We are a start-up building single-seat driving and flight simulators. Our first customers are waiting, and each needs a six-axis Stewart motion platform: a fixed base, six legs and a moving top that carries the cockpit and the person in it. The platforms will stand in dry, carpeted rooms and run for several hours a day. Our customers are not mechanics. Nothing may need greasing between yearly services, and two people with hand tools must be able to change a leg in the customer's room.

The rider sits close to the middle of the top. If power fails, the loaded top must stay where it is. If a fault drives any legs to their ends, in any combination, no metal parts may strike each other. Our control cabinet, with its drives and stop circuit, stands apart, and a fence surrounds the machine. Base and top each need a protective earth connection.

The maker is a small machine shop that also laser-cuts plate. It has no moulds or casting patterns, and two people assemble with one hoist.

| Item | Target or limit |
|---|---|
| Volume | 50 a year |
| Payload | 300 kg |
| Heave, from mid-height | ±75 mm |
| Surge and sway | ±150 mm |
| Roll and pitch | ±12° |
| Yaw | ±25° |
| Heave speed and acceleration, full payload | 300 mm/s, 0.5 g |
| Top face above floor, lowered | 700 mm at most |
| Floor area at rest | 1,200 x 1,100 mm at most |
| Mass | 250 kg at most |
| Supply | 220 V single phase, 6 kW |
| Cockpit frame | four M20 bolts on 500 x 308 mm |
| Floor fixing | M16 anchors |

Each travel is taken alone, with the other axes centred.

---

**What the legs must do**

The load comes first. With 300 kg of payload I expect to move about 370 kg: the top is about 43 kg, and rods and upper joints add 28. At 0.5 g upward that is 370 × 14.7 = 5.4 kN. In the lowest position the legs lean most in heave, with a cosine of 0.90, so each carries about 1.0 kN. Tilted poses share the load badly. I estimate 1.9 kN standing still in the worst leg, still to be tested, and half as much again at 0.5 g.

Cranks with pushrods are one way to drive the top. An 80 mm crank under 1.9 kN needs 152 N m, so a 3.2 N m motor would want a reducer of about 48:1. That means six gearboxes whose backlash the rider feels. I choose ball-screw cylinders.

The lower pins lie 392 mm out and 82 mm to each side of three corners, 91 mm above the floor. The upper pins lie 345 mm out and 87 mm to each side of three directions turned by 60°, 56 mm below the top face. Each leg then covers 225 mm sideways. With the top at 711 mm it is 608 mm long. The asked heave, surge, roll and yaw need lengths from 539 to 678 mm. I take 528 mm closed and 160 mm of stroke, which leaves about 10 mm at each end.

**Keeping the top low**

A motor in line with the screw is simplest, but its 182 mm would replace a 51 mm belt housing. The closed leg grows to 659 mm and the lowered top stands at √(659² − 225²) + 147 = 766 mm. That breaks the 700 mm limit, so the motor folds back beside the barrel. The motors face inward over the open middle of the base, which keeps them inside the footprint.

Each leg has a bought 1 kW servo with a holding brake. Its 24-tooth pulley drives 36 teeth on a 20 x 10 mm screw, so the rod moves 6.67 mm per motor turn. At 85% efficiency that gives 2.56 kN rated, 6.4 kN peak and 333 mm/s. With equal pulleys the rated thrust would fall to 1.7 kN, below my worst standing load.

The belt is the tight spot. The 8 N m brake on a 19.1 mm pitch radius pulls 419 N, and the belt bears 450 N. A full-speed stop on the bumpers may pull more: 12 kN at the nut is 19.1 N m at the screw, or 667 N at its pulley, less what the screw's own inertia supplies. If that leaves more than 450 N, the belt must be wider. The motor can slide 1.5 mm either way, a jack screw pushes it outward to tension the belt, and a cover under the housing lets the tension be felt with the leg in place.

**Joints that swing far enough**

Sway of 150 mm each way swings a leg from 8° to 34° off vertical. Those 26° use up an ordinary rod end's ±13° or so before roll adds anything. Each leg end therefore gets a swivel shaft crossed by a pin. The rod must also be free to twist, or two such joints would bind the top. It twists with the ball nut, which shifts the length by 10/360 = 0.03 mm per degree, and the controller takes that off.

The lower swivels sit on steel wedges that tip them 9° up toward the middle. I estimate that, with any of the legs squeezing their bumpers, a leg swings to 101° from its lower shaft and is free to 103°. Laid level, the shaft would need several degrees more and the clevis would hit the housing.

The shaft is a cantilever. Peak thrust acts 66 mm ahead of the front bearing's load centre, so the Ø30 journal sees 6.4 kN × 66 mm / 2,651 mm³ = 160 MPa. That calls for 42CrMo4. Two opposed 30206 taper bearings, with load centres about 48 mm apart, put 15 kN on the front one at peak, against a static rating of about 44 kN. The Ø20 pins run in flanged bushes of oil-impregnated bronze at 12 MPa peak, without grease nipples.

**Inside the cylinder**

The barrel is sawn from a 75 mm square aluminium profile with a 63 mm bore and tapped at both ends. A matched pair of angular-contact bearings holds the screw in the bearing block. The nut is bolted to an aluminium carrier that slides on an acetal ring. The hollow C45 rod runs in a bronze bush, and the screw's free end carries an acetal bush that turns inside it.

Polyurethane bumpers start 5 mm beyond the stroke. I estimate 19 J from a leg at full speed, stopped at 10 to 12 kN. Limit switches open about 1 mm past the stroke, before the bumpers touch.

**Making fifty a year**

Base and top are laser-cut S235 plate, drilled and tapped in jigs. Housings, motor plates, blocks and caps are milled from 6061; shafts, pins, bushes and rods are turned. Aluminium saves about 15 kg over steel on the twelve swivel housings. The same shaft, pin and bush serve both leg ends, which gives runs of 600 and 1,200.

Each motor has a power lead and an encoder lead, and the two limit switches share a plug. The cabinet's cables are tied to a saddle on each leg, so the plugs take no pull. Base and top have an M5 earth point each.

**Putting it together and taking it apart**

Swivels and legs are built on the bench. The top hangs in the hoist and the legs are pinned to it one by one. Each wedge, with its two swivels, slides into two clevises and is pinned. Dowels and screws then go in from under the base, which stands on trestles. To change a leg, the top is propped and two pins come out, each held by two M4 screws. Five legs can't hold the top and I have no prop yet, so rated stands must come with each platform. The lower pin goes first. The leg is then turned until the upper pin lies level, so that its head clears the top plate on the way out. For a belt change the top is propped, the lower pin and the belt housing come off, and the motor is slackened.

**Check against the brief**

- Payload, 300 kg: to be tested. Shafts, swivel bearings and pins hold a static peak thrust by calculation, but the 1.9 kN in tilted poses is only an estimate. Fatigue isn't in the shaft's sum: the sharp corner between its Ø30 journal and Ø50 land may need a radius.
- Heave: met, 87 mm down and 86 mm up.
- Surge and sway: met, 168 mm in the worst direction.
- Roll and pitch: met. At 12° the legs measure 540 to 677 mm, within 528 to 688.
- Yaw: met, 28°.
- Heave speed: met, 333/0.945 = 352 mm/s at the top of travel, where it is slowest.
- 0.5 g: to be tested. The worst leg needs about 2.9 kN, and spinning up its own motor and screw takes the equivalent of about 1.4 kN more. That is above rated thrust but about two thirds of peak.
- Lowered height: met, 624 mm.
- Floor area: met, 1,057 x 948 mm.
- Mass: about 210 kg by estimate; to be weighed.
- Supply: to be tested. Lifting at 0.5 g and 300 mm/s takes 1.6 kW before losses, and spinning up the six motors and screws about 2.6 kW more. That is inside 6 kW, but losses use up much of the margin. All six motors at rating give 6 kW at their shafts, though, so they would draw more than that from the mains. The cabinet's motion controller must therefore be set to cap the total draw at 6 kW, by slowing the motion.
- Cockpit bolts and floor anchors: met, with four Ø22 and three Ø18 holes.
- Earth: both points are provided; continuity is to be tested.
- Holding without power: missed if a belt breaks. With the belt whole it is met by calculation: the brake gives 12 N m at the screw, or 7.5 kN without counting friction. It acts through the belt, though, so a broken belt lets that leg go. There is no second brake and no belt monitor. Each screw needs its own power-off brake, its size still to be worked out, and a turn sensor that trips the stop circuit if the belt breaks. Both may lengthen the leg, and then the travels, the lowered height and the clearances on overrun must be worked out again.
- No metal contact on overrun: to be tested, and my weakest point. One tight spot is between a front cap's corner and its upper housing, with four legs in, two out and the bumpers squeezed. A cap 16 mm thick would leave an estimated 0.1 mm there. I allow 0.5 mm for a leg's length and 0.3° for the top's tilt, which is 0.4 mm at the corner, 85 mm from the pin: 0.9 mm together. The cap is therefore 14 mm thick. That draws its corner back 2 mm along the leg and opens the gap by about 1.5 mm, to 1.6 mm. Two other spots are now just as tight. With the leg 49.2° from its upper shaft, the rod end clears the upper housing by 56 sin 49.2° − 32 cos 49.2° − 20 = 1.5 mm. At 101.3° from the lower shaft, the clevis clears the lower housing by 53 cos 11.3° − 35.5 sin 11.3° − 43.5 = 1.5 mm. How far the bumpers squeeze is itself an estimate, to be measured in a full-speed stop; if it is more, they must be stiffer or the housings cut back further.
- Yearly greasing: to be tested. Only the ball screw is greased, through a port in the barrel with the rod 100 mm out.
- Several hours a day: not shown. I have no life sums yet for ball screws, bearings and belts.
- Leg change by two people: missed, as there are no stands yet. Motors and leads leave little room under the top, so the stands' footing, height and load have to be worked out. The change itself is then to be tested; a leg is about 15 kg.
- Leads clear of the floor: missed. The motor leads may brush it in a few extreme poses, so they need careful tying. A worn lead can give a shock: the loops must be shortened until they clear the floor in every pose. By how much, and whether the leads can bend that tightly, has to be worked out.

The model below doesn't have these changes yet. To do next:

1. Add the screws' brakes and sensors. Release waits for these.
2. Draw the stands and shorten the leads' loops. Release waits for these too.
3. Set the 6 kW cap in the cabinet's controller. Release waits for this too, as the supply gives only 6 kW.
4. Work out the leg loads in tilted poses, the belt's pull in a bumper stop, the shafts' fatigue and the lives, also before release.

design.py (build123d, millimetres) builds the pieces and their assembly, and ends with product, the parts list, where each made piece names the folder of its shop programs. Its other words: bodies: what moves as one, the first standing still; joins: how the copies of a body hold; joints: a tree, each at 0 in the pose drawn; loops: pins that close a linkage; couples: gears, screws, belts and cables; cables: drawn only; order: each copy with the way it comes from, and how far; show: about six seconds of the product at work; stands: false if it is held, hung or bolted down; mounted: what a wall, door or bench holds; carries: the load of its use; yearly: how many are made in a year; spec: the ratings, loads, sizes and flows of such a product; drives: what moves each axis; tools: tool points with their payload. Part 1 of 2:

FILE: design.py
"""Six-axis Stewart motion platform: six fold-back servo cylinders between an open base and a round top."""
import math
from functools import cache
from types import SimpleNamespace

from build123d import *


# ---------------------------------------------------------------- screws and holes
# Every screw, and each of the rod's and the locknuts' threads, takes locking compound.
PITCH = {3: 0.5, 4: 0.7, 5: 0.8, 6: 1, 8: 1.25, 10: 1.5}
CORE = {3: 2.5, 4: 3.3, 5: 4.2, 6: 5, 8: 6.8, 10: 8.5}
CLEAR = {3: 3.4, 4: 4.5, 5: 5.5, 6: 6.6, 8: 9, 10: 11}
SINK = {4: (8, 4.4), 5: (9.5, 5.5), 8: (14, 8.5)}  # counterbore and its depth
HEAD = {4: (7, 3), 5: (8.5, 4), 6: (10, 5), 8: (13, 6)}  # ISO 4762 head and key
CSK = {3: (6.72, 2), 5: (11.2, 3), 10: (22.4, 6)}  # ISO 10642 head and key
FINE = 1.5  # pitch of the rod's and the swivel's threads
POINT = 0.3  # a drill's point, by its diameter
LEAD_IN = 0.5
PRESS, PLASTIC_PRESS = 0.04, 0.1
PIN_BUSH_FIT, ROD_BUSH_FIT = (0.06, 0.05), (0.07, 0.05)  # interference, and how far it closes the bore
DOWEL_D, DOWEL_L, DOWEL_IN, BASE_DOWEL_L = 8, 14, 6, 22
DOWEL_GRIP, DOWEL_SLIP, DOWEL_SLOT, DOWEL_ROOM = 0.02, 0.03, 1, 9  # tight in one piece; a hole and a slot in the other

# ---------------------------------------------------------------- base and top
CORNERS = (210, 330, 90)
BASE_T = 15
BASE_OUT = (386, 562, 105)  # centre to side, corner circle, blend
BASE_IN = (268, 340, 130)
ANCHOR_D, ANCHOR_R = 18, 405  # M16 floor anchors
WEDGE_OUT, WEDGE_L, WEDGE_W, WEDGE_LOW, WEDGE_SLOPE = 525, 92, 274, 10, 9
WEDGE_SCREWS_X, WEDGE_DOWEL_X = (-24, -70), -47
LOWER_SPAN, UPPER_SPAN = 164, 174  # between the two joints of a pair
TOP_D, TOP_OPENING, TOP_T = 750, 250, 12
PAYLOAD_D, PAYLOAD_X, PAYLOAD_Y = 22, 500, 308
UPPER_R = 345
EARTH_BASE, EARTH_TOP, EARTH_TAP, EARTH_LUG_T = (0, 543), (0, -180), 7, 1  # M5 bonding screws on bare spots
EARTH_WASHER, EARTH_SADDLE = (12, 5.1, 1.2), 40  # a toothed contact washer; from a lug to the saddle that grips its lead
SADDLE, SADDLE_FLOOR, SADDLE_TAP = (16, 11, 7), 2.5, 7  # M4 tie mounts for the cabinet's cables

# ---------------------------------------------------------------- swivel: origin on the pin, Z along the shaft, foot toward -X
AXIS_H, HOUSING_R, HOUSING_L, FOOT_W, FOOT_T, FOOT_BLEND = 44, 37, 92, 110, 15, 4
HOUSING_FRONT = -49
LOWER_FRONT, LOWER_EDGE = -53, 1.5  # the body stands back from its foot, to clear the clevis with all legs on their bumpers
UPPER_FRONT, UPPER_EDGE = -56, 5  # likewise for fork and rod
HOUSING_REAR, HOUSING_MID = HOUSING_FRONT - HOUSING_L, HOUSING_FRONT - HOUSING_L / 2
FOOT_HOLES = [(y, z) for y in (-47, 47) for z in (-34.5, 34.5)]
FOOT_DOWELS = (-28, 28)
TAPER_BORE, TAPER_D, TAPER_T, CONE_B, CUP_B = 30, 62, 17.25, 16, 14  # ISO 355 30206
CONE_FRONT, CONE_REAR, CUP_SEAT = -63, -117, TAPER_D - PRESS  # the seat is P7
CLIP_D, CLIP_T, CLIP_GROOVE = 65, 2, 2.15  # DIN 472 62 x 2
CLIPS_Z = (CONE_FRONT - TAPER_T - CLIP_T, CONE_REAR + TAPER_T)
GROOVES_Z = (CLIPS_Z[0], CLIPS_Z[1] + CLIP_T - CLIP_GROOVE)
SEAL_Z, SEAL_T = CONE_FRONT + 1.5, 5
COVER_D, COVER_T, COVER_NECK, COVER_GROOVE, COVER_PLAY = 66, 8, 63.8, 4.15, 0.2  # depth and groove
COVER_SCREWS = (0, 90, -90)
PRY_AT, PRY_W, PRY_DEEP, PRY_OUT = 115, 8, 5, 44  # a notch through which a blade reaches the cover's groove
EYE_D, EYE_W, EYE_FLAT, EYE_BORE = 50, 24, 54, 26
NECK_W, NECK_FROM, NECK_BLEND = 40, 10, 10  # rectangular behind the ball
SHAFT_END, SWIVEL_NUT, SCREW_NUT = -130, (44, 11.4), (24, 8.6)  # locknuts: outside, length
NECK_AT, NECK_D = (23.5, -45), 10  # a scallop for the edge of the fork's floor
RELIEF_W, RELIEF_DEEP = 3, 1.1  # thread relief
PIN_D, PIN_PLAY, PIN_HEAD_D, PIN_HEAD_T, PIN_SCREW_R = 20, 0.04, 42, 7.5, 15
UNDERCUT = (2, 0.3)  # round-bottomed, for the grinding wheel
BUSH_L, BUSH_FLANGE_D, BUSH_FLANGE_T = 11.5, 43, 1.4  # length
JAW_W, JAW_GAP, JAW_R = 55, 27, 21  # the cheeks of fork and clevis
FORK_L, FORK_FLOOR = 58, 45

# ---------------------------------------------------------------- cylinder: origin on the lower pin, Z along the leg, motor toward +X
SHORTEST, STROKE, SPARE, LEAD = 528, 160, 5, 10  # pin to pin
CLEVIS_Z, BOX_Z, PLATE_Z, BLOCK_Z, BARREL_Z, CAP_Z, CAP_TOP = 35, 45, 96, 108, 138, 436, 450  # a low cap, whose corners clear the upper housing on overrun
BOX_OUT, BOX_IN, BOX_W, CORNER = 43.5, 148.5, 104, 3
BOX_FLOOR, BOX_WALL, POCKET_W, POCKET_R = 6, 7.5, 76, 8
TONGUE = (50, 36, 8, 2)  # length, width, radius, height
TONGUE_PLAY, TONGUE_GAP = 0.1, 0.3
CLEVIS_TAP, LID_TAP = 17, 15
CLEVIS_HOLES = [(x, y) for x in (-35.5, 35.5) for y in (-44.5, 44.5)]
LID_HOLES = [(x, y) for x in (-35.5, 39.5) for y in (-45, 45)]
TAIL_HOLES = [(121, y) for y in (-45.5, 45.5)]
BOX_DOWELS, BOX_DOWEL_D, BOX_DOWEL_L = [(0, y) for y in (-45, 45)], 5, 12
HATCH_X, HATCH, HATCH_T, HATCH_PLAY = 80, (66, 97, 7), 3, 0.5  # the inspection cover under the belt: length, width, radius
WINDOW, HATCH_TAP = (56, 64, 8), 8.5
HATCH_HOLES = [(0, y) for y in (-42.5, 42.5)]
CENTRES, TAKE_UP = 95, 1.5  # belt centres, and the motor's slide each way
PULLEY_HOLE = 56
BAR, BAR_T = (16, 96, 4), 8  # the motor's nut bars: width, length, radius
BAR_ROOM, BAR_ROOM_DEEP = (BAR[0] + 2 * TAKE_UP + 0.5, BAR[1] + 2, BAR[2]), BAR_T + 1
JACK_Z, JACK_HEAD, JACK_L, JACK_TAP = 116, (8, 3.5), 16, 14  # M5 with a nylon locking patch, backed out of the bearing block against the motor's flange
SQUARE, BORE, TIE = 75, 63, 56.5  # ISO 15552 size 63 bolt square
TIE_HOLES = [(x, y) for x in (-TIE / 2, TIE / 2) for y in (-TIE / 2, TIE / 2)]
TIE_THREAD_L = 21
SLOT_AT, SLOT_MOUTH, SLOT_W, SLOT_LIP, SLOT_DEEP = 15, 5, 6.5, 1.5, 5.5
FLUTE_AT, FLUTE_W, FLUTE_DEEP = 24, 2.5, 1.2
PORT_Z, PORT_D = 240, 10  # with the rod 100 out, the port looks onto the bare screw
BREATHER_Z = 164  # facing the motor, below the guide ring's travel
SPIGOT_D, BLOCK_SPIGOT, CAP_SPIGOT = 62.8, 6, 30
ORING_CORD, ORING_GROOVE, ORING_ROOT, ORING_AT = 1.5, 2, 60.6, 3
COLLAR_D, COLLAR_H, WIPER_D, ROD_HOLE = 58, 5, 50, 41
ROD_BUSH_D, ROD_BUSH_L, ROD_BUSH_TOP = 46, 40, 448
THRUST_BORE, THRUST_D, THRUST_B, THRUST_Z = 15, 35, 11, 112  # ISO 15 7202 B
THRUST_TOP = THRUST_Z + 2 * THRUST_B
THRUST_LIP, THRUST_RELIEF, SCREW_HOLE = 29, 1, 22
SCREW_SEAL_D, SCREW_SEAL_T, SEAL_RACE_L = 28, 6, 13  # DIN 3760, on a hardened ring that is clamped with the bearings
SCREW_SEAL_TOP = THRUST_TOP + THRUST_RELIEF + SCREW_SEAL_T
RETAINER_D, RETAINER_T, RETAINER_GAP, PILOT_PLAY, NUT_PLAY = 46, 4, 0.5, 0.06, 0.05
SHIM = (45, 35, 0.5)  # DIN 988, picked so that the retainer pinches the outer rings by 0.05
SCREW_D, SCREW_TOP, SCREW_TIP, JOURNAL_D, PULLEY_SEAT = 20, 388, 407, 12, 92
NUT_D, NUT_L, NUT_FLANGE_D, NUT_FLATS, NUT_FLANGE_T, NUT_PCD = 36, 48, 58, 44, 10, 47  # DIN 69051 form B
NUT_HOLES = [(NUT_PCD / 2 * math.cos(math.radians(a)), NUT_PCD / 2 * math.sin(math.radians(a))) for a in (-45, 0, 45, 135, 180, 225)]
# Polyurethane, 90 Shore A. A leg at full speed brings 19 J: the rear one takes it in 4 mm at 10 kN, the front one in 3 mm at 12 kN.
REAR_BUMPER, FRONT_BUMPER = (52, 26, 12), (57, 43, 8)  # outside, bore, thickness
BUMPER_NOTCH = 11  # round the heads of the nut's screws, which lie 6 below the rear bumper's face
NUT_Z = BARREL_Z + BLOCK_SPIGOT + SPARE + REAR_BUMPER[2]
CARRIER_Z, CARRIER_L, CARRIER_D, CARRIER_SEAT, CARRIER_TAP = NUT_Z + NUT_FLANGE_T, 62, 61, 56, 12
GUIDE_D, GUIDE_L, GUIDE_VENT, MAGNET_L = 62.6, 46, 1.5, 5
ROD_D, ROD_PLAY, ROD_BORE, ROD_THREAD, ROD_THREAD_L = 40, 0.1, 25, 36, 23  # the play leaves room for the chrome
ROD_FLATS, ROD_FLATS_Z, ROD_FLATS_L = 36, ROD_THREAD_L + 2, 12  # for a spanner; they stay short of the bush
PLUG_D, PLUG_L, PLUG_TAP, ROD_END_L = 27, 30, 33, 12
LUG_L, LUG_W, LUG_H, LUG_TAP = 30, 20, 4, 19  # clocks the fork on the rod end
ROD_Z = CARRIER_Z + CARRIER_L - ROD_THREAD_L
ROD_L = SHORTEST - FORK_L - ROD_END_L - ROD_Z
TIP_D, TIP_L, TIP_EDGE = 24.5, 14, 1
CLIP_Z = SCREW_TOP + TIP_L
MOTOR_TEETH, SCREW_TEETH, TOOTH_PITCH, PITCH_LINE, TOOTH_R = 24, 36, 5, 0.57, 1.5  # HTD 5M
PULLEY_Z, BELT_W, BELT_BACK = 58, 25, 1.7  # the belt bears 450 N; peak torque or the brake pulls 420 N
PULLEY_FACE, PULLEY_RIM, PULLEY_RIM_H, HUB_D = BELT_W + 2, 1.5, 3, 32
END_WASHER_D, END_WASHER_T, END_TAP, SCREW_END = 26, 4, 13, PULLEY_Z + 1  # an M5 in each shaft's end draws its pulley onto the shoulder
PULLEY_STEP = -3  # the plain pulley's ends lie under its tooth roots
KEY_Z, KEY_L, KEY_GRIP = 65, 25, 0.02  # DIN 6885 A in a P9 keyway
MOTOR_W, MOTOR_PILOT, MOTOR_PCD, MOTOR_SHAFT, MOTOR_SHAFT_L = 100, 95, 115, 19, 45  # the 100 mm servo flange, for four M8
MOTOR_FLANGE, MOTOR_SEAM, MOTOR_L, MOTOR_CUT, MOTOR_SCALLOP, MOTOR_BORE = 9, 133, 182, 24, 8.2, 84
MOTOR_JOURNAL, MOTOR_SHOULDER = 25, 5  # the shaft's shoulder, and how far it stands out of the flange
MOTOR_SCREW_L, MOTOR_WASHER_D, MOTOR_WASHER_T = 30, 16, 1.6  # M8 with a captive washer, ISO 10644
RIB_AT, RIB_GROOVE = 21.5, 1.5  # a fine rib on each side of the frame's panels
PILOT_SEAT = (MOTOR_PILOT + 0.2, 3.5)  # wide, deep
MOTOR_BOLT = MOTOR_PCD / 2 / math.sqrt(2)
MOTOR_HOLES = [(x, y) for x in (-MOTOR_BOLT, MOTOR_BOLT) for y in (-MOTOR_BOLT, MOTOR_BOLT)]
MOTOR_BOLTS = [(CENTRES + x, y) for x, y in MOTOR_HOLES]
BARS_X = (CENTRES - MOTOR_BOLT, CENTRES + MOTOR_BOLT)
CAP_SCREW_AT, FRAME_SCREW_AT = (-25, -45), (24, -45)  # the motor's own screws, four of each, set like a pinwheel
SCREW_KEY, MOTOR_KEY = (4, JOURNAL_D / 2 - 2.5), (6, MOTOR_SHAFT / 2 - 3.5)  # width, and its floor from the axis
OUTLET_H, POWER_OUTLET, ENCODER_OUTLET = 10, (88, 36, 42), (142, 32, 28)  # from the flange, long, wide
POWER_LEAD, ENCODER_LEAD, SWITCH_LEAD, PLUG_BODY, HOOD_L = 6.5, 5.5, 2.8, 22, 26
MARKER_L, MARKER_W = 16, 8
SWITCH_L, SWITCH_SCREW, SWITCH_PLUG, SWITCH_PLUG_AT = 26, 8, 11, (-6, 44.5)
LEG_SADDLE_AT = (23, 45)  # on the side of the switches
MAGNET_Z = CARRIER_Z + GUIDE_L
SWITCH_PAST = 6  # from each end of the stroke: the switch opens about 1 past it, and stays open with the bumper squeezed
SWITCHES = [(SLOT_AT, MAGNET_Z + MAGNET_L / 2 - SWITCH_PAST), (-SLOT_AT, MAGNET_Z + MAGNET_L / 2 + STROKE + SWITCH_PAST)]

# ---------------------------------------------------------------- pose of the top face: x, y, z, roll, pitch, yaw
POSE = (21, -10, 638, 0.2, -0.1, -2.7)
# Each leg: corner, side of the pair, side of the grease port, side of the switches, and how its leads hang (out from the motor, down, turned).
LEG_TABLE = [(CORNERS[0], 1, 1, 1, 12, 86, 90), (CORNERS[0], -1, -1, 1, 25, 70, 330), (CORNERS[1], -1, -1, -1, 24, 60, 180),
             (CORNERS[1], 1, -1, -1, 20, 70, 210), (CORNERS[2], -1, -1, 1, 50, 66, 215), (CORNERS[2], 1, 1, -1, 22, 70, 330)]


# ================================================================ sketches and features
def half_section(*points):
    """A profile of (radius, z) to be turned about Z."""
    with BuildSketch(Plane.XZ) as section:
        with BuildLine():
            Polyline(*points, close=True)
        make_face()
    return section.sketch


def sleeve(outside, bore, low, high, edge=0.0):
    """Section of a ring, with its outer edges broken."""
    r, b = outside / 2, bore / 2
    rim = [(r - edge, low), (r, low + edge), (r, high - edge), (r - edge, high)] if edge else [(r, low), (r, high)]
    return half_section((b, low), *rim, (b, high))


def cut_corners(length, width, z, x=0.0, corner=CORNER):
    """A rectangle with its corners cut off."""
    with BuildSketch(Plane.XY.offset(z)) as outline:
        with Locations((x, 0)):
            Rectangle(length, width)
        chamfer(outline.vertices(), corner)
    return outline.sketch


def drill(at, along, d, depth, point=False, mouth=0.0):
    """A hole from a point on a face; point: it ends in the drill's cone; mouth: its lead-in."""
    r = d / 2
    rim = [(r + mouth, 0), (r, mouth)] if mouth else [(r, 0)]
    with BuildPart(mode=Mode.PRIVATE) as room:
        revolve(half_section((0, 0), *rim, (r, depth), (0, depth + POINT * d * point)), Axis.Z)
    add(room.part.moved(Plane(at, z_dir=along).location), mode=Mode.SUBTRACT)


def tap(at, along, d, depth):
    """A blind tapped hole, drilled three pitches deeper than its thread."""
    drill(at, along, CORE[d], depth + 3 * PITCH[d], point=True)
    drill(at, along, d, depth)


def counterbore(at, along, d, through):
    drill(at, along, CLEAR[d], through)
    drill(at, along, *SINK[d])


def countersink(at, along, d, through):
    drill(at, along, CLEAR[d], through, mouth=(CSK[d][0] - CLEAR[d]) / 2)


def recess(x, z, size, depth):
    """A milled pocket of (length, width, corner radius) about (x, 0), from the height z."""
    with BuildSketch(Plane.XY.offset(z)) as outline:
        with Locations((x, 0)):
            RectangleRounded(*size)
    extrude(outline.sketch, depth, mode=Mode.SUBTRACT)


def dowel_seats(hole, slot, along):
    """A hole that locates and a slot that only clocks, so that the dowels' spacing may stray."""
    wide = DOWEL_D + DOWEL_SLIP
    drill(hole, along, wide, DOWEL_ROOM, point=True, mouth=LEAD_IN)
    for width, depth, taper in ((wide, DOWEL_ROOM, 0), (wide + 2 * LEAD_IN, LEAD_IN, 45)):
        with BuildSketch(Plane(slot, x_dir=Vector(slot) - Vector(hole), z_dir=along)) as seat:
            SlotCenterToCenter(DOWEL_SLOT, width)
        extrude(seat.sketch, depth, taper=taper, mode=Mode.SUBTRACT)


def rounded_triangle(side, circle, blend):
    with BuildSketch() as outline:
        RegularPolygon(2 * side, 3, rotation=CORNERS[2])
        Circle(circle, mode=Mode.INTERSECT)
        fillet([v for v in outline.vertices() if abs(v.Y) > 1], blend)
    return outline.sketch


def turned(point, angle):
    """A point of a corner's own frame, seen from the centre."""
    return Vector(point).rotate(Axis.Z, angle)


UP, DOWN = (0, 0, 1), (0, 0, -1)
SIDES = (1, -1)
WEDGE_SCREWS = [(x, s * LOWER_SPAN / 2) for x in WEDGE_SCREWS_X for s in SIDES]
WEDGE_DOWELS = [(WEDGE_DOWEL_X, s * LOWER_SPAN / 2) for s in SIDES]
SLOPE = Location((0, 0, WEDGE_LOW), (0, WEDGE_SLOPE, 0))  # the wedge's face, from its thin edge
SEAT_X = -WEDGE_L / 2 / math.cos(math.radians(WEDGE_SLOPE))  # middle of the housings on that face
SEAT_SCREWS = [(SEAT_X + z, s * LOWER_SPAN / 2 + y) for s in SIDES for y, z in FOOT_HOLES]
SEAT_DOWELS = [(SEAT_X, s * LOWER_SPAN / 2 + y) for s in SIDES for y in FOOT_DOWELS]
BASE_SCREWS = [turned((WEDGE_OUT + x, y), a) for a in CORNERS for x, y in WEDGE_SCREWS]
BASE_DOWELS = [turned((WEDGE_OUT + x, y), a) for a in CORNERS for x, y in WEDGE_DOWELS]
ANCHORS = [turned((ANCHOR_R, 0), a) for a in CORNERS]
TOP_SCREWS = [turned((UPPER_R + HOUSING_MID + z, s * UPPER_SPAN / 2 + y), a + 60) for a in CORNERS for s in SIDES for y, z in FOOT_HOLES]
TOP_DOWELS = [turned((UPPER_R + HOUSING_MID, s * UPPER_SPAN / 2 + y), a + 60) for a in CORNERS for s in SIDES for y in FOOT_DOWELS]
PAYLOAD_HOLES = [(x * PAYLOAD_X / 2, y * PAYLOAD_Y / 2) for x in SIDES for y in SIDES]
BOX_L, BOX_X = BOX_OUT + BOX_IN, (BOX_IN - BOX_OUT) / 2
DOWEL_BLIND = DOWEL_IN + 0.5
BASE_SADDLE, TOP_SADDLE = ((x + EARTH_SADDLE, y) for x, y in (EARTH_BASE, EARTH_TOP))
LEG_SADDLES = [(LEG_SADDLE_AT[0], s * LEG_SADDLE_AT[1]) for s in SIDES]
HATCH_SEAT = (HATCH[0] + HATCH_PLAY, HATCH[1] + HATCH_PLAY, HATCH[2])
HATCH_SCREWS = [(HATCH_X + x, y) for x, y in HATCH_HOLES]


# ================================================================ base and top
def make_base_plate():
    with BuildPart() as plate:
        extrude(rounded_triangle(*BASE_OUT), BASE_T)
        extrude(rounded_triangle(*BASE_IN), BASE_T, mode=Mode.SUBTRACT)
        for at in ANCHORS:
            drill(at, UP, ANCHOR_D, BASE_T)
        for at in BASE_SCREWS:
            countersink(at, UP, 10, BASE_T)
        for at in BASE_DOWELS:
            drill(at, UP, DOWEL_D - DOWEL_GRIP, BASE_T)
        tap((*EARTH_BASE, BASE_T), DOWN, 5, EARTH_TAP)
        tap((*BASE_SADDLE, BASE_T), DOWN, 4, SADDLE_TAP)
    return plate.part


def make_top_plate():
    with BuildPart() as plate:
        with BuildSketch():
            Circle(TOP_D / 2)
            Circle(TOP_OPENING / 2, mode=Mode.SUBTRACT)
            with Locations(*PAYLOAD_HOLES):
                Circle(PAYLOAD_D / 2, mode=Mode.SUBTRACT)
            with Locations(*TOP_SCREWS):
                Circle(8 / 2, mode=Mode.SUBTRACT)  # M8
        extrude(amount=TOP_T)
        for at in TOP_DOWELS:
            drill(at, UP, DOWEL_D - DOWEL_GRIP, DOWEL_BLIND, point=True)
        tap(EARTH_TOP, UP, 5, EARTH_TAP)
        tap(TOP_SADDLE, UP, 4, SADDLE_TAP)
    return plate.part


def make_wedge():
    """Tips a pair of lower swivels toward the legs."""
    high = WEDGE_LOW + WEDGE_L * math.tan(math.radians(WEDGE_SLOPE))
    normal = Plane(SLOPE).z_dir
    with BuildPart() as wedge:
        with BuildSketch(Plane.XZ):
            Polygon((-WEDGE_L, 0), (0, 0), (0, WEDGE_LOW), (-WEDGE_L, high), align=None)
        extrude(amount=WEDGE_W / 2, both=True)
        for x, y in WEDGE_SCREWS:
            drill((x, y, 0), UP, 10, high)  # M10
        dowel_seats(*WEDGE_DOWELS, UP)
        for at in SEAT_SCREWS:
            drill((SLOPE * Pos(*at)).position, -normal, 8, high + 2)  # M8
        for at in SEAT_DOWELS:
            drill((SLOPE * Pos(*at)).position, -normal, DOWEL_D - DOWEL_GRIP, DOWEL_BLIND, point=True)
    return wedge.part


# ================================================================ swivel and pin, at both ends of a leg
def swivel_housing(front, edge):
    shoulder = FOOT_T - AXIS_H
    with BuildPart() as housing:
        with BuildSketch(Plane.XY.offset(HOUSING_REAR)) as outline:
            Circle(HOUSING_R)
            Rectangle(AXIS_H, 2 * HOUSING_R, align=(Align.MAX, Align.CENTER))
            with Locations((shoulder, 0)):
                Rectangle(FOOT_T, FOOT_W, align=(Align.MAX, Align.CENTER))
            fillet([v for v in outline.vertices() if abs(v.X - shoulder) < 0.01 and abs(abs(v.Y) - HOUSING_R) < 0.01], FOOT_BLEND)
        extrude(amount=HOUSING_L)
        with Locations((shoulder, 0, front)):
            Box(FOOT_W, FOOT_W, HOUSING_L, align=(Align.MIN, Align.CENTER, Align.MIN), mode=Mode.SUBTRACT)
        bevel = edge + 1  # the crown's front edge
        revolve(half_section((HOUSING_R - edge, front), (HOUSING_R + 1, front), (HOUSING_R + 1, front - bevel)).rotate(Axis.Z, -90),
                Axis.Z, 180, mode=Mode.SUBTRACT)
        with Locations(*[(0, s * (HOUSING_R + 1), front) for s in SIDES]):
            Cone(0, bevel - 0.02, bevel - 0.02, align=(Align.CENTER, Align.CENTER, Align.MAX), mode=Mode.SUBTRACT)
        drill((0, 0, front), UP, CUP_SEAT + 2 * LEAD_IN, HOUSING_L)
        drill((0, 0, front), DOWN, CUP_SEAT, HOUSING_L, mouth=LEAD_IN)
        drill((0, 0, HOUSING_REAR), UP, COVER_D, COVER_T, mouth=LEAD_IN)
        with Locations(Location((0, 0, HOUSING_REAR), PRY_AT)):
            Box(PRY_OUT, PRY_W, PRY_DEEP, align=(Align.MIN, Align.CENTER, Align.MIN), mode=Mode.SUBTRACT)
        for z in GROOVES_Z:
            drill((0, 0, z), UP, CLIP_D, CLIP_GROOVE)
        for y, z in FOOT_HOLES:
            counterbore((shoulder, y, HOUSING_MID + z), (-1, 0, 0), 8, FOOT_T)
            drill((shoulder, y, HOUSING_MID + z), (1, 0, 0), SINK[8][0], FOOT_BLEND)
        dowel_seats(*[(-AXIS_H, y, HOUSING_MID) for y in FOOT_DOWELS], (1, 0, 0))
        for angle in COVER_SCREWS:
            drill((0, 0, HOUSING_REAR + COVER_T / 2), turned((1, 0), angle), 4, HOUSING_R + 1)  # M4
    return housing.part


def make_lower_housing():
    return swivel_housing(LOWER_FRONT, LOWER_EDGE)


def make_upper_housing():
    return swivel_housing(UPPER_FRONT, UPPER_EDGE)


def make_swivel_shaft():
    """Ball-ended eye, seal land, bearing journal and M30 x 1.5 for the locknut."""
    r, j, relief = EYE_D / 2, TAPER_BORE / 2, CONE_REAR + 1
    with BuildPart() as shaft:
        with BuildSketch(Plane.XZ):
            with BuildLine():
                Polyline((r, 0), (r, CONE_FRONT + 1), (r - 1, CONE_FRONT), (j, CONE_FRONT),
                         (j, relief), (j - RELIEF_DEEP, relief), (j - RELIEF_DEEP, relief - RELIEF_W), (j, relief - RELIEF_W),
                         (j, SHAFT_END + 1), (j - 1, SHAFT_END), (0, SHAFT_END), (0, r))
                CenterArc((0, 0), r, 0, 90)
            make_face()
        revolve(axis=Axis.Z)
        with Locations(*[(0, s * (EYE_W + EYE_D) / 2, -EYE_FLAT) for s in SIDES]):
            Box(2 * EYE_D, EYE_D, 2 * EYE_D, align=(Align.CENTER, Align.CENTER, Align.MIN), mode=Mode.SUBTRACT)
        for s in SIDES:
            drill((0, s * EYE_W / 2, 0), (0, -s, 0), EYE_BORE, EYE_W / 2, mouth=LEAD_IN)
        with BuildSketch(Plane.XZ):
            with Locations(*[(s * (NECK_W + EYE_D) / 2, -(NECK_FROM + EYE_FLAT) / 2) for s in SIDES]):
                RectangleRounded(EYE_D, EYE_FLAT - NECK_FROM, NECK_BLEND)
        extrude(amount=r, both=True, mode=Mode.SUBTRACT)
        drill((NECK_AT[0], -r, NECK_AT[1]), (0, 1, 0), NECK_D, EYE_D)
    return shaft.part


def make_swivel_cover():
    """A plug with a groove for three set screws."""
    r, neck, land = (COVER_D - COVER_PLAY) / 2, COVER_NECK / 2, (COVER_T - COVER_GROOVE) / 2
    with BuildPart() as cover:
        revolve(half_section((0, 0), (r - LEAD_IN, 0), (r, LEAD_IN), (r, land), (neck, land), (neck, COVER_T - land), (r, COVER_T - land),
                             (r, COVER_T - LEAD_IN), (r - LEAD_IN, COVER_T), (0, COVER_T)), Axis.Z)
    return cover.part


def make_joint_pin():
    r, head, cove = (PIN_D - PIN_PLAY) / 2, PIN_HEAD_D / 2, UNDERCUT[0] / 2
    with BuildPart() as pin:
        revolve(half_section((0, -JAW_W), (r - 1, -JAW_W), (r, 1 - JAW_W), (r, -cove), (r - UNDERCUT[1] + cove, -cove),
                             (r - UNDERCUT[1] + cove, 0), (head, 0), (head, PIN_HEAD_T - LEAD_IN),
                             (head - LEAD_IN, PIN_HEAD_T), (0, PIN_HEAD_T)), Axis.Z)
        with Locations((0, 0, -cove)):
            Torus(r - UNDERCUT[1] + cove, cove, mode=Mode.SUBTRACT)
        for s in SIDES:
            counterbore((s * PIN_SCREW_R, 0, PIN_HEAD_T), DOWN, 4, PIN_HEAD_T)
    return pin.part


def make_pin_bush():
    """Oil-impregnated, so the pin needs no greasing; its flange is the thrust washer between eye and cheek."""
    r, b, f = (EYE_BORE + PIN_BUSH_FIT[0]) / 2, (PIN_D + PIN_BUSH_FIT[1]) / 2, BUSH_FLANGE_D / 2
    with BuildPart() as bush:
        revolve(half_section((b, -BUSH_L), (r - LEAD_IN, -BUSH_L), (r, LEAD_IN - BUSH_L), (r, 0), (f, 0), (f, BUSH_FLANGE_T),
                             (b + LEAD_IN, BUSH_FLANGE_T), (b, BUSH_FLANGE_T - LEAD_IN)), Axis.Z)
    return bush.part


def cheeks(root, floor):
    """Two round-ended cheeks from z = root to the pin, open from z = floor, with the pin's holes."""
    with BuildSketch(Plane.XZ) as side:
        Circle(JAW_R)
        with Locations((0, root / 2)):
            Rectangle(2 * JAW_R, abs(root))
    extrude(side.sketch, JAW_W / 2, both=True)
    with Locations((0, 0, floor - math.copysign(JAW_W, floor))):
        Box(JAW_W, JAW_GAP, 2 * JAW_W, mode=Mode.SUBTRACT)
    drill((0, JAW_W / 2, 0), (0, -1, 0), PIN_D, JAW_W, mouth=LEAD_IN)
    for s in SIDES:
        drill((s * PIN_SCREW_R, JAW_W / 2, 0), (0, -1, 0), 4, JAW_W / 2)  # M4


def make_upper_fork():
    with BuildPart() as fork:
        cheeks(-FORK_L, -FORK_FLOOR)
        with BuildSketch(Plane.XY.offset(-FORK_L)):
            SlotOverall(LUG_L, LUG_W)
        extrude(amount=LUG_H + TONGUE_GAP, mode=Mode.SUBTRACT)
        countersink((0, 0, -FORK_FLOOR), DOWN, 10, FORK_L - FORK_FLOOR)
    return fork.part


def make_lower_clevis():
    with BuildPart() as clevis:
        cheeks(CLEVIS_Z, CLEVIS_Z)
        extrude(cut_corners(2 * BOX_OUT, BOX_W, CLEVIS_Z), BOX_Z - CLEVIS_Z)
        with BuildSketch(Plane.XY.offset(BOX_Z)):
            RectangleRounded(TONGUE[0] - TONGUE_PLAY, TONGUE[1] - TONGUE_PLAY, TONGUE[2])
        extrude(amount=TONGUE[3])
        chamfer(clevis.edges().group_by(Axis.Z)[-1], LEAD_IN)
        for x, y in CLEVIS_HOLES:
            drill((x, y, CLEVIS_Z), UP, CLEAR[6], BOX_Z - CLEVIS_Z)
    return clevis.part


# ================================================================ cylinder body
def make_belt_housing():
    with BuildPart() as box:
        extrude(cut_corners(BOX_L, BOX_W, BOX_Z, BOX_X), PLATE_Z - BOX_Z)
        recess(BOX_X, BOX_Z + BOX_FLOOR, (BOX_L - 2 * BOX_WALL, POCKET_W, POCKET_R), PLATE_Z - BOX_Z)
        recess(0, BOX_Z, TONGUE[:3], TONGUE[3] + TONGUE_GAP)
        recess(HATCH_X, BOX_Z, HATCH_SEAT, HATCH_T)
        recess(HATCH_X, BOX_Z, WINDOW, BOX_FLOOR)
        for x in BARS_X:
            recess(x, PLATE_Z, BAR_ROOM, -BAR_ROOM_DEEP)
        for x, y in HATCH_SCREWS:
            tap((x, y, BOX_Z + HATCH_T), UP, 3, HATCH_TAP)
        for x, y in CLEVIS_HOLES:
            tap((x, y, BOX_Z), UP, 6, CLEVIS_TAP)
        for x, y in LID_HOLES:
            tap((x, y, PLATE_Z), DOWN, 5, LID_TAP)
        for x, y in TAIL_HOLES:
            counterbore((x, y, BOX_Z), UP, 5, PLATE_Z - BOX_Z)
        for x, y in BOX_DOWELS:
            drill((x, y, PLATE_Z), DOWN, BOX_DOWEL_D - DOWEL_GRIP, DOWEL_BLIND, point=True)
    return box.part


def make_inspection_cover():
    """Under it the belt is seen and its tension felt, with the leg in place."""
    with BuildPart() as cover:
        with BuildSketch():
            RectangleRounded(*HATCH)
        extrude(amount=HATCH_T)
        for at in HATCH_HOLES:
            countersink(at, UP, 3, HATCH_T)
    return cover.part


def make_nut_bar():
    """Takes two of the motor's screws, and bridges their slots."""
    with BuildPart() as bar:
        with BuildSketch():
            RectangleRounded(*BAR)
        extrude(amount=BAR_T)
        for s in SIDES:
            drill((0, s * MOTOR_BOLT, 0), UP, 8, BAR_T)  # M8
    return bar.part


def make_pulley_washer():
    with BuildPart() as washer:
        revolve(sleeve(END_WASHER_D, 0, 0, END_WASHER_T, LEAD_IN), Axis.Z)
        countersink((0, 0, 0), UP, 5, END_WASHER_T)
    return washer.part


def make_motor_plate():
    """Carries bearing block and motor; the motor slides in slots to tension the belt."""
    thick = BLOCK_Z - PLATE_Z
    with BuildPart() as plate:
        extrude(cut_corners(BOX_L, BOX_W, PLATE_Z, BOX_X), thick)
        drill((0, 0, BLOCK_Z), DOWN, RETAINER_D, RETAINER_T + SHIM[2], mouth=LEAD_IN)
        drill((0, 0, BLOCK_Z), DOWN, THRUST_LIP, thick)
        for width, depth in (PILOT_SEAT, (PULLEY_HOLE, thick)):
            with BuildSketch(Plane.XY.offset(BLOCK_Z)):
                with Locations((CENTRES, 0)):
                    SlotCenterToCenter(2 * TAKE_UP, width)
            extrude(amount=-depth, mode=Mode.SUBTRACT)
        with BuildSketch(Plane.XY.offset(PLATE_Z)):
            with Locations(*MOTOR_BOLTS):
                SlotCenterToCenter(2 * TAKE_UP, CLEAR[8])
        extrude(amount=thick, mode=Mode.SUBTRACT)
        for x, y in LEG_SADDLES:
            tap((x, y, BLOCK_Z), DOWN, 4, SADDLE_TAP)
        for x, y in TIE_HOLES:
            drill((x, y, PLATE_Z), UP, CLEAR[8], thick)
        for x, y in LID_HOLES:
            counterbore((x, y, BLOCK_Z), DOWN, 5, thick)
        for x, y in TAIL_HOLES:
            drill((x, y, PLATE_Z), UP, 5, thick)  # M5
        for x, y in BOX_DOWELS:
            drill((x, y, PLATE_Z), UP, BOX_DOWEL_D + DOWEL_SLIP, DOWEL_BLIND + 0.5, point=True, mouth=LEAD_IN)
    return plate.part


def spigot(root, length):
    """Section of a spigot for the barrel's bore, with its lead-in and O-ring groove."""
    way, r, g = math.copysign(1, length), SPIGOT_D / 2, ORING_ROOT / 2
    near, far = root + way * (ORING_AT - ORING_GROOVE / 2), root + way * (ORING_AT + ORING_GROOVE / 2)
    return half_section((0, root), (r, root), (r, near), (g, near), (g, far), (r, far), (r, root + length - way * LEAD_IN),
                        (r - LEAD_IN, root + length), (0, root + length))


def make_bearing_block():
    with BuildPart() as block:
        extrude(cut_corners(SQUARE, SQUARE, BLOCK_Z), BARREL_Z - BLOCK_Z)
        revolve(spigot(BARREL_Z, BLOCK_SPIGOT), Axis.Z)
        drill((0, 0, BLOCK_Z), UP, THRUST_D, THRUST_TOP - BLOCK_Z, mouth=LEAD_IN)
        drill((0, 0, THRUST_TOP), UP, SCREW_SEAL_D, SCREW_SEAL_TOP - THRUST_TOP, mouth=LEAD_IN)
        drill((0, 0, BLOCK_Z), UP, SCREW_HOLE, BARREL_Z + BLOCK_SPIGOT - BLOCK_Z)
        tap((SQUARE / 2, 0, JACK_Z), (-1, 0, 0), 5, JACK_TAP)
        for x, y in TIE_HOLES:
            drill((x, y, BLOCK_Z), UP, CLEAR[8], BARREL_Z - BLOCK_Z)
    return block.part


def make_bearing_retainer():
    """Clamps the outer rings, and centres the block on the motor plate."""
    f, n, b = (RETAINER_D - PILOT_PLAY) / 2, (THRUST_D - PILOT_PLAY) / 2, THRUST_LIP / 2
    top = THRUST_Z - BLOCK_Z
    with BuildPart() as ring:
        revolve(half_section((b, -RETAINER_T), (f - LEAD_IN, -RETAINER_T), (f, LEAD_IN - RETAINER_T), (f, -RETAINER_GAP), (n, -RETAINER_GAP),
                             (n, top - LEAD_IN), (n - LEAD_IN, top), (b, top)), Axis.Z)
    return ring.part


def barrel_outline():
    """The extruded section's corners: sensor slots in three faces, flutes in all four."""
    h, points = SQUARE / 2, []
    flute = [(h, -FLUTE_W / 2), (h - FLUTE_DEEP, -FLUTE_W / 2), (h - FLUTE_DEEP, FLUTE_W / 2), (h, FLUTE_W / 2)]
    slot = [(h, -SLOT_MOUTH / 2), (h - SLOT_LIP, -SLOT_MOUTH / 2), (h - SLOT_LIP, -SLOT_W / 2), (h - SLOT_DEEP, -SLOT_W / 2)]
    slot += [(x, -y) for x, y in reversed(slot)]
    for angle in (0, 90, 180, 270):
        grooves = [(-FLUTE_AT, flute), (-SLOT_AT, slot), (SLOT_AT, slot), (FLUTE_AT, flute)] if angle != 180 else [(-FLUTE_AT, flute), (FLUTE_AT, flute)]
        face = [(h, CORNER - h), *[(x, y + at) for at, shape in grooves for x, y in shape], (h, h - CORNER)]
        points += [(round(p.X, 3), round(p.Y, 3)) for p in (turned(q, angle) for q in face)]
    return points


def make_barrel():
    with BuildPart() as barrel:
        with BuildSketch(Plane.XY.offset(BARREL_Z)):
            Polygon(*barrel_outline(), align=None)
            with Locations(*TIE_HOLES):
                Circle(CORE[8] / 2, mode=Mode.SUBTRACT)
        extrude(amount=CAP_Z - BARREL_Z)
        for z, way in ((BARREL_Z, UP), (CAP_Z, DOWN)):
            drill((0, 0, z), way, BORE, (CAP_Z - BARREL_Z) / 2, mouth=LEAD_IN)
            for x, y in TIE_HOLES:
                drill((x, y, z), way, 8, TIE_THREAD_L)  # M8
        drill((0, -SQUARE / 2, PORT_Z), (0, 1, 0), PORT_D, SQUARE / 2)  # grease port, M10 x 1
        drill((SQUARE / 2, 0, BREATHER_Z), (-1, 0, 0), 8, SQUARE / 2)  # breather, M8 x 1
    return barrel.part


def make_left_barrel():
    """The same profile, with the grease port in the opposite face."""
    with BuildPart() as barrel:
        add(make_barrel())
        mirror(about=Plane.XZ, mode=Mode.REPLACE)
    return barrel.part


def make_front_cap():
    with BuildPart() as cap:
        extrude(cut_corners(SQUARE, SQUARE, CAP_Z), CAP_TOP - CAP_Z)
        revolve(spigot(CAP_Z, -CAP_SPIGOT), Axis.Z)
        revolve(half_section((0, CAP_TOP), (COLLAR_D / 2, CAP_TOP), (COLLAR_D / 2, CAP_TOP + COLLAR_H - LEAD_IN),
                             (COLLAR_D / 2 - LEAD_IN, CAP_TOP + COLLAR_H), (0, CAP_TOP + COLLAR_H)), Axis.Z)
        drill((0, 0, CAP_Z - CAP_SPIGOT), UP, ROD_BUSH_D, ROD_BUSH_TOP - CAP_Z + CAP_SPIGOT, mouth=LEAD_IN)
        drill((0, 0, CAP_TOP + COLLAR_H), DOWN, WIPER_D, COLLAR_H, mouth=LEAD_IN)
        drill((0, 0, CAP_TOP), DOWN, ROD_HOLE, CAP_TOP - CAP_Z)
        for x, y in TIE_HOLES:
            counterbore((x, y, CAP_TOP), DOWN, 8, CAP_TOP - CAP_Z)
    return cap.part


def make_rod_bush():
    """Oil-impregnated."""
    with BuildPart() as bush:
        revolve(sleeve(ROD_BUSH_D + ROD_BUSH_FIT[0], ROD_D, 0, ROD_BUSH_L, LEAD_IN), Axis.Z)
        drill((0, 0, 0), UP, ROD_D + ROD_BUSH_FIT[1], ROD_BUSH_L, mouth=LEAD_IN)
    return bush.part


def make_rear_bumper():
    """Rides under the nut's flange, and lands on the bearing block."""
    with BuildPart() as bumper:
        revolve(sleeve(*REAR_BUMPER[:2], 0, REAR_BUMPER[2]), Axis.Z)
        for at in NUT_HOLES:
            drill(at, UP, BUMPER_NOTCH, REAR_BUMPER[2])
    return bumper.part


def make_front_bumper():
    with BuildPart() as bumper:
        revolve(sleeve(*FRONT_BUMPER[:2], 0, FRONT_BUMPER[2]), Axis.Z)
    return bumper.part


# ================================================================ what slides
def make_nut_carrier():
    """The piston: ball nut below, rod above (M36 x 1.5), guide ring and magnet outside."""
    seat, r, b, t = CARRIER_SEAT / 2, CARRIER_D / 2, (NUT_D + NUT_PLAY) / 2, ROD_THREAD / 2
    step, thread = GUIDE_L + MAGNET_L, CARRIER_L - ROD_THREAD_L
    with BuildPart() as carrier:
        revolve(half_section((b + LEAD_IN, 0), (seat - LEAD_IN, 0), (seat, LEAD_IN), (seat, step), (r, step), (r, CARRIER_L - LEAD_IN),
                             (r - LEAD_IN, CARRIER_L), (t + LEAD_IN, CARRIER_L), (t, CARRIER_L - LEAD_IN), (t, thread), (b, thread), (b, LEAD_IN)), Axis.Z)
        for x, y in NUT_HOLES:
            tap((x, y, 0), UP, 6, CARRIER_TAP)
    return carrier.part


def make_guide_ring():
    """Shut in between the nut's flange and the magnet; a flat lets the air pass from one end of the barrel to the other."""
    with BuildPart() as ring:
        revolve(sleeve(GUIDE_D, CARRIER_SEAT - PLASTIC_PRESS, 0, GUIDE_L, LEAD_IN), Axis.Z)
        drill((0, 0, GUIDE_L), DOWN, CARRIER_SEAT - PLASTIC_PRESS, GUIDE_L, mouth=LEAD_IN)
        with Locations((GUIDE_D / 2 - GUIDE_VENT, 0, 0)):
            Box(GUIDE_D, GUIDE_D, GUIDE_L, align=(Align.MIN, Align.CENTER, Align.MIN), mode=Mode.SUBTRACT)
    return ring.part


def make_rod():
    """Chromed tube, reamed for the tip bush; M36 x 1.5 outside at the foot and M27 x 1.5 inside at the head, both tightened to 100 Nm."""
    r, b, t = (ROD_D - ROD_PLAY) / 2, ROD_BORE / 2, ROD_THREAD / 2
    with BuildPart() as rod:
        revolve(half_section((b + 1, 0), (t - 1, 0), (t, 1), (t, ROD_THREAD_L - RELIEF_W), (t - RELIEF_DEEP, ROD_THREAD_L - RELIEF_W),
                             (t - RELIEF_DEEP, ROD_THREAD_L), (r, ROD_THREAD_L), (r, ROD_L - LEAD_IN), (r - LEAD_IN, ROD_L), (b, ROD_L), (b, 1)), Axis.Z)
        drill((0, 0, ROD_L), DOWN, PLUG_D, PLUG_TAP, mouth=LEAD_IN)
        with Locations(*[(0, s * (ROD_FLATS + ROD_D) / 2, ROD_FLATS_Z) for s in SIDES]):
            Box(ROD_D, ROD_D, ROD_FLATS_L, align=(Align.CENTER, Align.CENTER, Align.MIN), mode=Mode.SUBTRACT)
    return rod.part


def make_rod_end():
    """Plugs the rod (M27 x 1.5) and carries the fork on its lug."""
    r, p = (ROD_D - ROD_PLAY) / 2, PLUG_D / 2
    with BuildPart() as end:
        revolve(half_section((0, -PLUG_L), (p - 1, -PLUG_L), (p, 1 - PLUG_L), (p, -RELIEF_W), (p - RELIEF_DEEP, -RELIEF_W), (p - RELIEF_DEEP, 0),
                             (r - LEAD_IN, 0), (r, LEAD_IN), (r, ROD_END_L), (0, ROD_END_L)), Axis.Z)
        with BuildSketch(Plane.XY.offset(ROD_END_L)):
            SlotOverall(LUG_L - TONGUE_PLAY, LUG_W - TONGUE_PLAY)
        extrude(amount=LUG_H)
        chamfer(end.edges().group_by(Axis.Z)[-1], LEAD_IN)
        tap((0, 0, ROD_END_L + LUG_H), DOWN, 10, LUG_TAP)
    return end.part


def make_tip_bush():
    """Steadies the screw's free end in the rod's bore."""
    with BuildPart() as bush:
        revolve(sleeve(TIP_D, JOURNAL_D - PLASTIC_PRESS, 0, TIP_L, TIP_EDGE), Axis.Z)
        drill((0, 0, 0), UP, JOURNAL_D - PLASTIC_PRESS, TIP_L, mouth=LEAD_IN)
    return bush.part


# ================================================================ bought parts
def socket(z, key, depth):
    with BuildSketch(Plane.XY.offset(z)) as hexagon:
        RegularPolygon(key / 2, 6, major_radius=False)
    extrude(hexagon.sketch, -depth, mode=Mode.SUBTRACT)


@cache
def make_cap_screw(d, length):
    head, key = HEAD[d]
    with BuildPart() as screw:
        revolve(half_section((0, -length), (d / 2, -length), (d / 2, 0), (head / 2, 0), (head / 2, 0.9 * d),
                             (head / 2 - 0.1 * d, d), (0, d)), Axis.Z)
        socket(d, key, 0.55 * d)
    return screw.part


@cache
def make_sunk_screw(d, length):
    head, key = CSK[d]
    with BuildPart() as screw:
        revolve(half_section((0, -length), (0.4 * d, -length), (d / 2, 0.1 * d - length), (d / 2, (d - head) / 2), (head / 2, 0), (0, 0)), Axis.Z)
        socket(0, key, 0.44 * d)
    return screw.part


def make_motor_screw():
    with BuildPart() as screw:
        add(Pos(0, 0, MOTOR_WASHER_T) * make_cap_screw(8, MOTOR_SCREW_L))
        revolve(sleeve(MOTOR_WASHER_D, 0, 0, MOTOR_WASHER_T), Axis.Z)
    return screw.part


def make_jack_screw():
    with BuildPart() as screw:
        with BuildSketch():
            RegularPolygon(JACK_HEAD[0] / 2, 6, major_radius=False)
        extrude(amount=JACK_HEAD[1])
        revolve(sleeve(5, 0, -JACK_L, 0), Axis.Z)
    return screw.part


@cache
def make_set_screw(d, length):
    with BuildPart() as screw:
        revolve(half_section((0, -length), (d / 2 - 0.5, -length), (d / 2, 0.5 - length), (d / 2, 0), (0, 0)), Axis.Z)
        socket(0, d / 2, 2)
    return screw.part


@cache
def make_dowel(d, length):
    with BuildPart() as dowel:
        revolve(sleeve(d, 0, 0, length, d / 10), Axis.Z)
    return dowel.part


@cache
def make_ring(outside, bore, length):
    with BuildPart() as ring:
        revolve(sleeve(outside, bore, 0, length), Axis.Z)
    return ring.part


@cache
def make_locknut(bore, outside, length):
    with BuildPart() as nut:
        revolve(half_section((bore / 2, 0), (outside / 2, 0), (outside / 2, length - 2), (outside / 2 - 2, length), (bore / 2, length)), Axis.Z)
        with PolarLocations(outside / 2, 4):
            Box(4, 4, 2 * length, mode=Mode.SUBTRACT)
    return nut.part


def make_taper_cone():
    """Inner ring with its rollers and cage."""
    b = TAPER_BORE / 2
    with BuildPart() as cone:
        revolve(half_section((b + 1, 0), (22.3, 0), (22.3, 2.5), (27.6, 3.8), (24.9, 15), (19.5, 14), (19.5, CONE_B), (b, CONE_B), (b, 1)), Axis.Z)
    return cone.part


def make_taper_cup():
    r, low = TAPER_D / 2, TAPER_T - CUP_B
    with BuildPart() as cup:
        revolve(half_section((27.8, low), (r, low), (r, TAPER_T - 1), (r - 1, TAPER_T), (24.4, TAPER_T)), Axis.Z)
    return cup.part


def make_circlip():
    with BuildPart() as clip:
        with BuildSketch():
            Circle(CLIP_D / 2)
            with Locations((1, 0)):
                Circle(28, mode=Mode.SUBTRACT)
            with Locations((28.2, 8), (28.2, -8)):
                Circle(3)
                Circle(1.25, mode=Mode.SUBTRACT)
            with Locations((CLIP_D / 2, 0)):
                Rectangle(16, 11, mode=Mode.SUBTRACT)
        extrude(amount=CLIP_T)
    return clip.part


@cache
def make_lip_seal(outside, bore, length):
    r, b = outside / 2, bore / 2
    with BuildPart() as seal:
        revolve(half_section((r - 1.5, 0), (r, 0), (r, length), (b + 1, length), (b, length - 1), (b, 1), (b + 1.5, 1), (b + 1.5, length - 1.5),
                             (r - 1.5, length - 1.5)), Axis.Z)
    return seal.part


@cache
def make_seal_race():
    with BuildPart() as race:
        revolve(sleeve(SCREW_D, THRUST_BORE, 0, SEAL_RACE_L, LEAD_IN), Axis.Z)
    return race.part


def make_o_ring():
    with BuildPart() as ring:
        Torus((ORING_ROOT + BORE) / 4, ORING_CORD / 2)
    return ring.part

def make_thrust_inner():
    """The matched pair's inner rings as one, with each row of balls as a band"""
    b, rows = THRUST_BORE / 2, (THRUST_B / 2, 3 * THRUST_B / 2)
    balls = [(r, z + up) for z in rows for r, up in ((11, -2.5), (13.5, -2.5), (15.4, 0), (13.5, 2.5), (11, 2.5))]
    with BuildPart() as ring:
        revolve(half_section((b, 0), (11, 0), *balls, (11, 2 * THRUST_B), (b, 2 * THRUST_B)), Axis.Z)
    return ring.part


def make_thrust_outer():
    """The matched pair's outer rings as one, with the two outer seals"""
    r, rows = THRUST_D / 2, (3 * THRUST_B / 2, THRUST_B / 2)
    tracks = [(t, z + up) for z in rows for t, up in ((14.3, 1.5), (15.44, 0), (14.3, -1.5))]
    with BuildPart() as ring:
        revolve(half_section((14.3, 0), (r, 0), (r, 2 * THRUST_B), (14.3, 2 * THRUST_B), *tracks), Axis.Z)
        for z in (0.5, 2 * THRUST_B - 1.5):
            revolve(sleeve(THRUST_LIP, 22.4, z, z + 1), Axis.Z)
    return ring.part


def keyway(width, floor, z, grip=KEY_GRIP):
    with BuildSketch(Plane.YZ.offset(floor)) as slot:
        with Locations((0, z + KEY_L / 2)):
            SlotOverall(KEY_L, width - grip, rotation=90)
    return slot.sketch


def make_ball_screw():
    """Rolled 20 x 10, supplied with its ends machined; the ball track is left smooth"""
    j, t, r, shoulder = JOURNAL_D / 2, THRUST_BORE / 2, SCREW_D / 2, THRUST_TOP + SEAL_RACE_L
    with BuildPart() as screw:
        revolve(half_section((0, SCREW_END), (j - LEAD_IN, SCREW_END), (j, SCREW_END + LEAD_IN), (j, PULLEY_SEAT), (t - LEAD_IN, PULLEY_SEAT),
                             (t, PULLEY_SEAT + LEAD_IN), (t, shoulder), (r, shoulder), (r, SCREW_TOP), (j, SCREW_TOP), (j, CLIP_Z), (4.5, CLIP_Z),
                             (4.5, CLIP_Z + 1.15), (j, CLIP_Z + 1.15), (j, SCREW_TIP - LEAD_IN), (j - LEAD_IN, SCREW_TIP), (0, SCREW_TIP)), Axis.Z)
        extrude(keyway(*SCREW_KEY, KEY_Z), j, mode=Mode.SUBTRACT)
        tap((0, 0, SCREW_END), UP, 5, END_TAP)
    return screw.part


def make_ball_nut():
    with BuildPart() as nut:
        with BuildSketch():
            Circle(NUT_FLANGE_D / 2)
            Rectangle(NUT_FLANGE_D, NUT_FLATS, mode=Mode.INTERSECT)
            with Locations(*NUT_HOLES):
                Circle(CLEAR[6] / 2, mode=Mode.SUBTRACT)
        extrude(amount=NUT_FLANGE_T)
        revolve(sleeve(NUT_D, 0, 0, NUT_L, LEAD_IN), Axis.Z)
        drill((0, 0, 0), UP, SCREW_D + 0.06, NUT_L)
        drill((0, -NUT_FLATS / 2, NUT_FLANGE_T / 2), (0, 1, 0), 4, NUT_FLATS / 2)  # grease way
    return nut.part


def make_tip_clip():
    with BuildPart() as clip:
        with BuildSketch():
            Circle(18.5 / 2)
            Circle(9 / 2, mode=Mode.SUBTRACT)
            Rectangle(10, 7.6, align=(Align.MIN, Align.CENTER), mode=Mode.SUBTRACT)
        extrude(amount=1.1)
    return clip.part


@cache
def make_key(width, floor):
    with BuildPart() as key:
        extrude(keyway(width, floor, 0, grip=0), width)
    return key.part


def tip_radius(teeth):
    return teeth * TOOTH_PITCH / (2 * math.pi) - PITCH_LINE


@cache
def make_pulley(teeth, bore, key, floor, flange, shoulder):
    """Its hub reaches the shaft's shoulder. Only the motor's has flanges, so that the belt slides onto the screw's."""
    r, teeth_top, length = tip_radius(teeth), PULLEY_RIM + PULLEY_FACE, shoulder - PULLEY_Z
    with BuildPart() as pulley:
        with BuildSketch(Plane.XY.offset(PULLEY_RIM)):
            Circle(r)
            with PolarLocations(r - PITCH_LINE, teeth):
                Circle(TOOTH_R + 0.1, mode=Mode.SUBTRACT)
        extrude(amount=PULLEY_FACE)
        for z in (0, teeth_top):
            revolve(sleeve(2 * (r + flange), 0, z, z + PULLEY_RIM), Axis.Z)
        revolve(sleeve(HUB_D, 0, teeth_top, length, LEAD_IN), Axis.Z)
        drill((0, 0, length), DOWN, bore, length, mouth=0.3)
        Box(floor + key + 0.3, key, length, align=(Align.MIN, Align.CENTER, Align.MIN), mode=Mode.SUBTRACT)
    return pulley.part


def make_belt():
    """Round the screw's pulley at the origin and the motor's; its teeth are drawn on the free runs only"""
    large, small = tip_radius(SCREW_TEETH), tip_radius(MOTOR_TEETH)
    touch = math.degrees(math.acos((large - small) / CENTRES))  # where the runs leave the pulleys
    with BuildPart() as belt:
        with BuildSketch():
            for out, mode in ((BELT_BACK, Mode.ADD), (0, Mode.SUBTRACT)):
                with BuildLine():
                    driven = CenterArc((0, 0), large + out, touch, 360 - 2 * touch)
                    driver = CenterArc((CENTRES, 0), small + out, -touch, 2 * touch)
                    Line(driven @ 1, driver @ 0)
                    Line(driver @ 1, driven @ 0)
                make_face(mode=mode)
            with Locations(*[turned((large - PITCH_LINE, -s * k * TOOTH_PITCH), s * touch) for s in SIDES for k in range(3, 17)]):
                Circle(TOOTH_R)
        extrude(amount=BELT_W)
    return belt.part


def motor_outline(z, ribbed):
    with BuildSketch(Plane.XY.offset(z)) as outline:
        Rectangle(MOTOR_W, MOTOR_W)
        chamfer(outline.vertices(), MOTOR_CUT)
        fillet(outline.vertices(), 5)
        with Locations(*MOTOR_HOLES):
            Circle(MOTOR_SCALLOP, mode=Mode.SUBTRACT)
        if ribbed:
            with PolarLocations(MOTOR_W / 2, 4):
                Trapezoid(38, 6, 55, rotation=90, mode=Mode.SUBTRACT)
                with Locations(*[(0, s * RIB_AT) for s in SIDES]):
                    Rectangle(2 * RIB_GROOVE, RIB_GROOVE, mode=Mode.SUBTRACT)
    return outline.sketch


def screw_head(at, along, d):
    """One of a bought unit's own socket screws."""
    with Locations(Plane(at, z_dir=along)):
        Cylinder(0.8 * d, 0.9 * d, align=(Align.CENTER, Align.CENTER, Align.MIN))
    with BuildSketch(Plane(at, z_dir=along).offset(0.9 * d)) as hexagon:
        RegularPolygon(0.75 * d / 2, 6, major_radius=False)
    extrude(hexagon.sketch, -d / 2, mode=Mode.SUBTRACT)


def outlet(z, length, width):
    """The cover where a lead leaves the motor, with its two sunk screws."""
    with BuildSketch(Plane.YZ.offset(MOTOR_W / 2 - 4)) as cover:
        with Locations((0, z + length / 2)):
            RectangleRounded(width, length, 3)
    extrude(cover.sketch, OUTLET_H + 4)
    for s in SIDES:
        at = (MOTOR_W / 2 + OUTLET_H - 4, s * (width / 2 - 5), z + length / 2)
        drill(at, (1, 0, 0), 6.5, 4)
        screw_head(at, (1, 0, 0), 3)


def make_motor_frame():
    """Flange, ribbed frame and rear shield, with both bearings."""
    with BuildPart() as frame:
        with BuildSketch() as flange:
            RectangleRounded(MOTOR_W, MOTOR_W, 9)
            with Locations(*MOTOR_HOLES):
                Circle(CLEAR[8] / 2, mode=Mode.SUBTRACT)
        extrude(amount=MOTOR_FLANGE)
        revolve(sleeve(MOTOR_PILOT, 0, -3, 0), Axis.Z)
        extrude(motor_outline(MOTOR_FLANGE, True), MOTOR_SEAM - MOTOR_FLANGE - 5)
        extrude(motor_outline(MOTOR_SEAM - 5, False), 5)
        outlet(*POWER_OUTLET)
        drill((0, 0, 16), UP, MOTOR_BORE, MOTOR_SEAM - 30)
        drill((0, 0, -3), UP, MOTOR_JOURNAL + 0.05, 20)
        drill((0, 0, 16), UP, 20.05, MOTOR_L)
        for angle in (0, 90, 180, 270):
            screw_head(turned((*FRAME_SCREW_AT, MOTOR_SEAM), angle), UP, 4)
    return frame.part


def make_motor_cap():
    with BuildPart() as cap:
        extrude(motor_outline(MOTOR_SEAM, False), MOTOR_L - MOTOR_SEAM)
        chamfer(cap.edges().group_by(Axis.Z)[-1], 0.6)
        outlet(*ENCODER_OUTLET)
        drill((0, 0, MOTOR_SEAM), UP, MOTOR_BORE, MOTOR_L - MOTOR_SEAM - 3)
        for angle in (0, 90, 180, 270):
            at = turned((*CAP_SCREW_AT, MOTOR_L - 5), angle)
            drill(at, UP, 11, 5)
            screw_head(at, UP, 4)
            drill(turned((*FRAME_SCREW_AT, MOTOR_SEAM), angle), UP, 13, MOTOR_L - MOTOR_SEAM)
    return cap.part


def make_motor_stator():
    """Lamination stack and winding heads"""
    r = MOTOR_BORE / 2
    with BuildPart() as stator:
        revolve(half_section((26, 20), (r - 4, 20), (r - 4, 32), (r, 32), (r, 103), (r - 4, 103), (r - 4, 115), (26, 115), (26, 103), (23.5, 103),
                             (23.5, 32), (26, 32)), Axis.Z)
    return stator.part
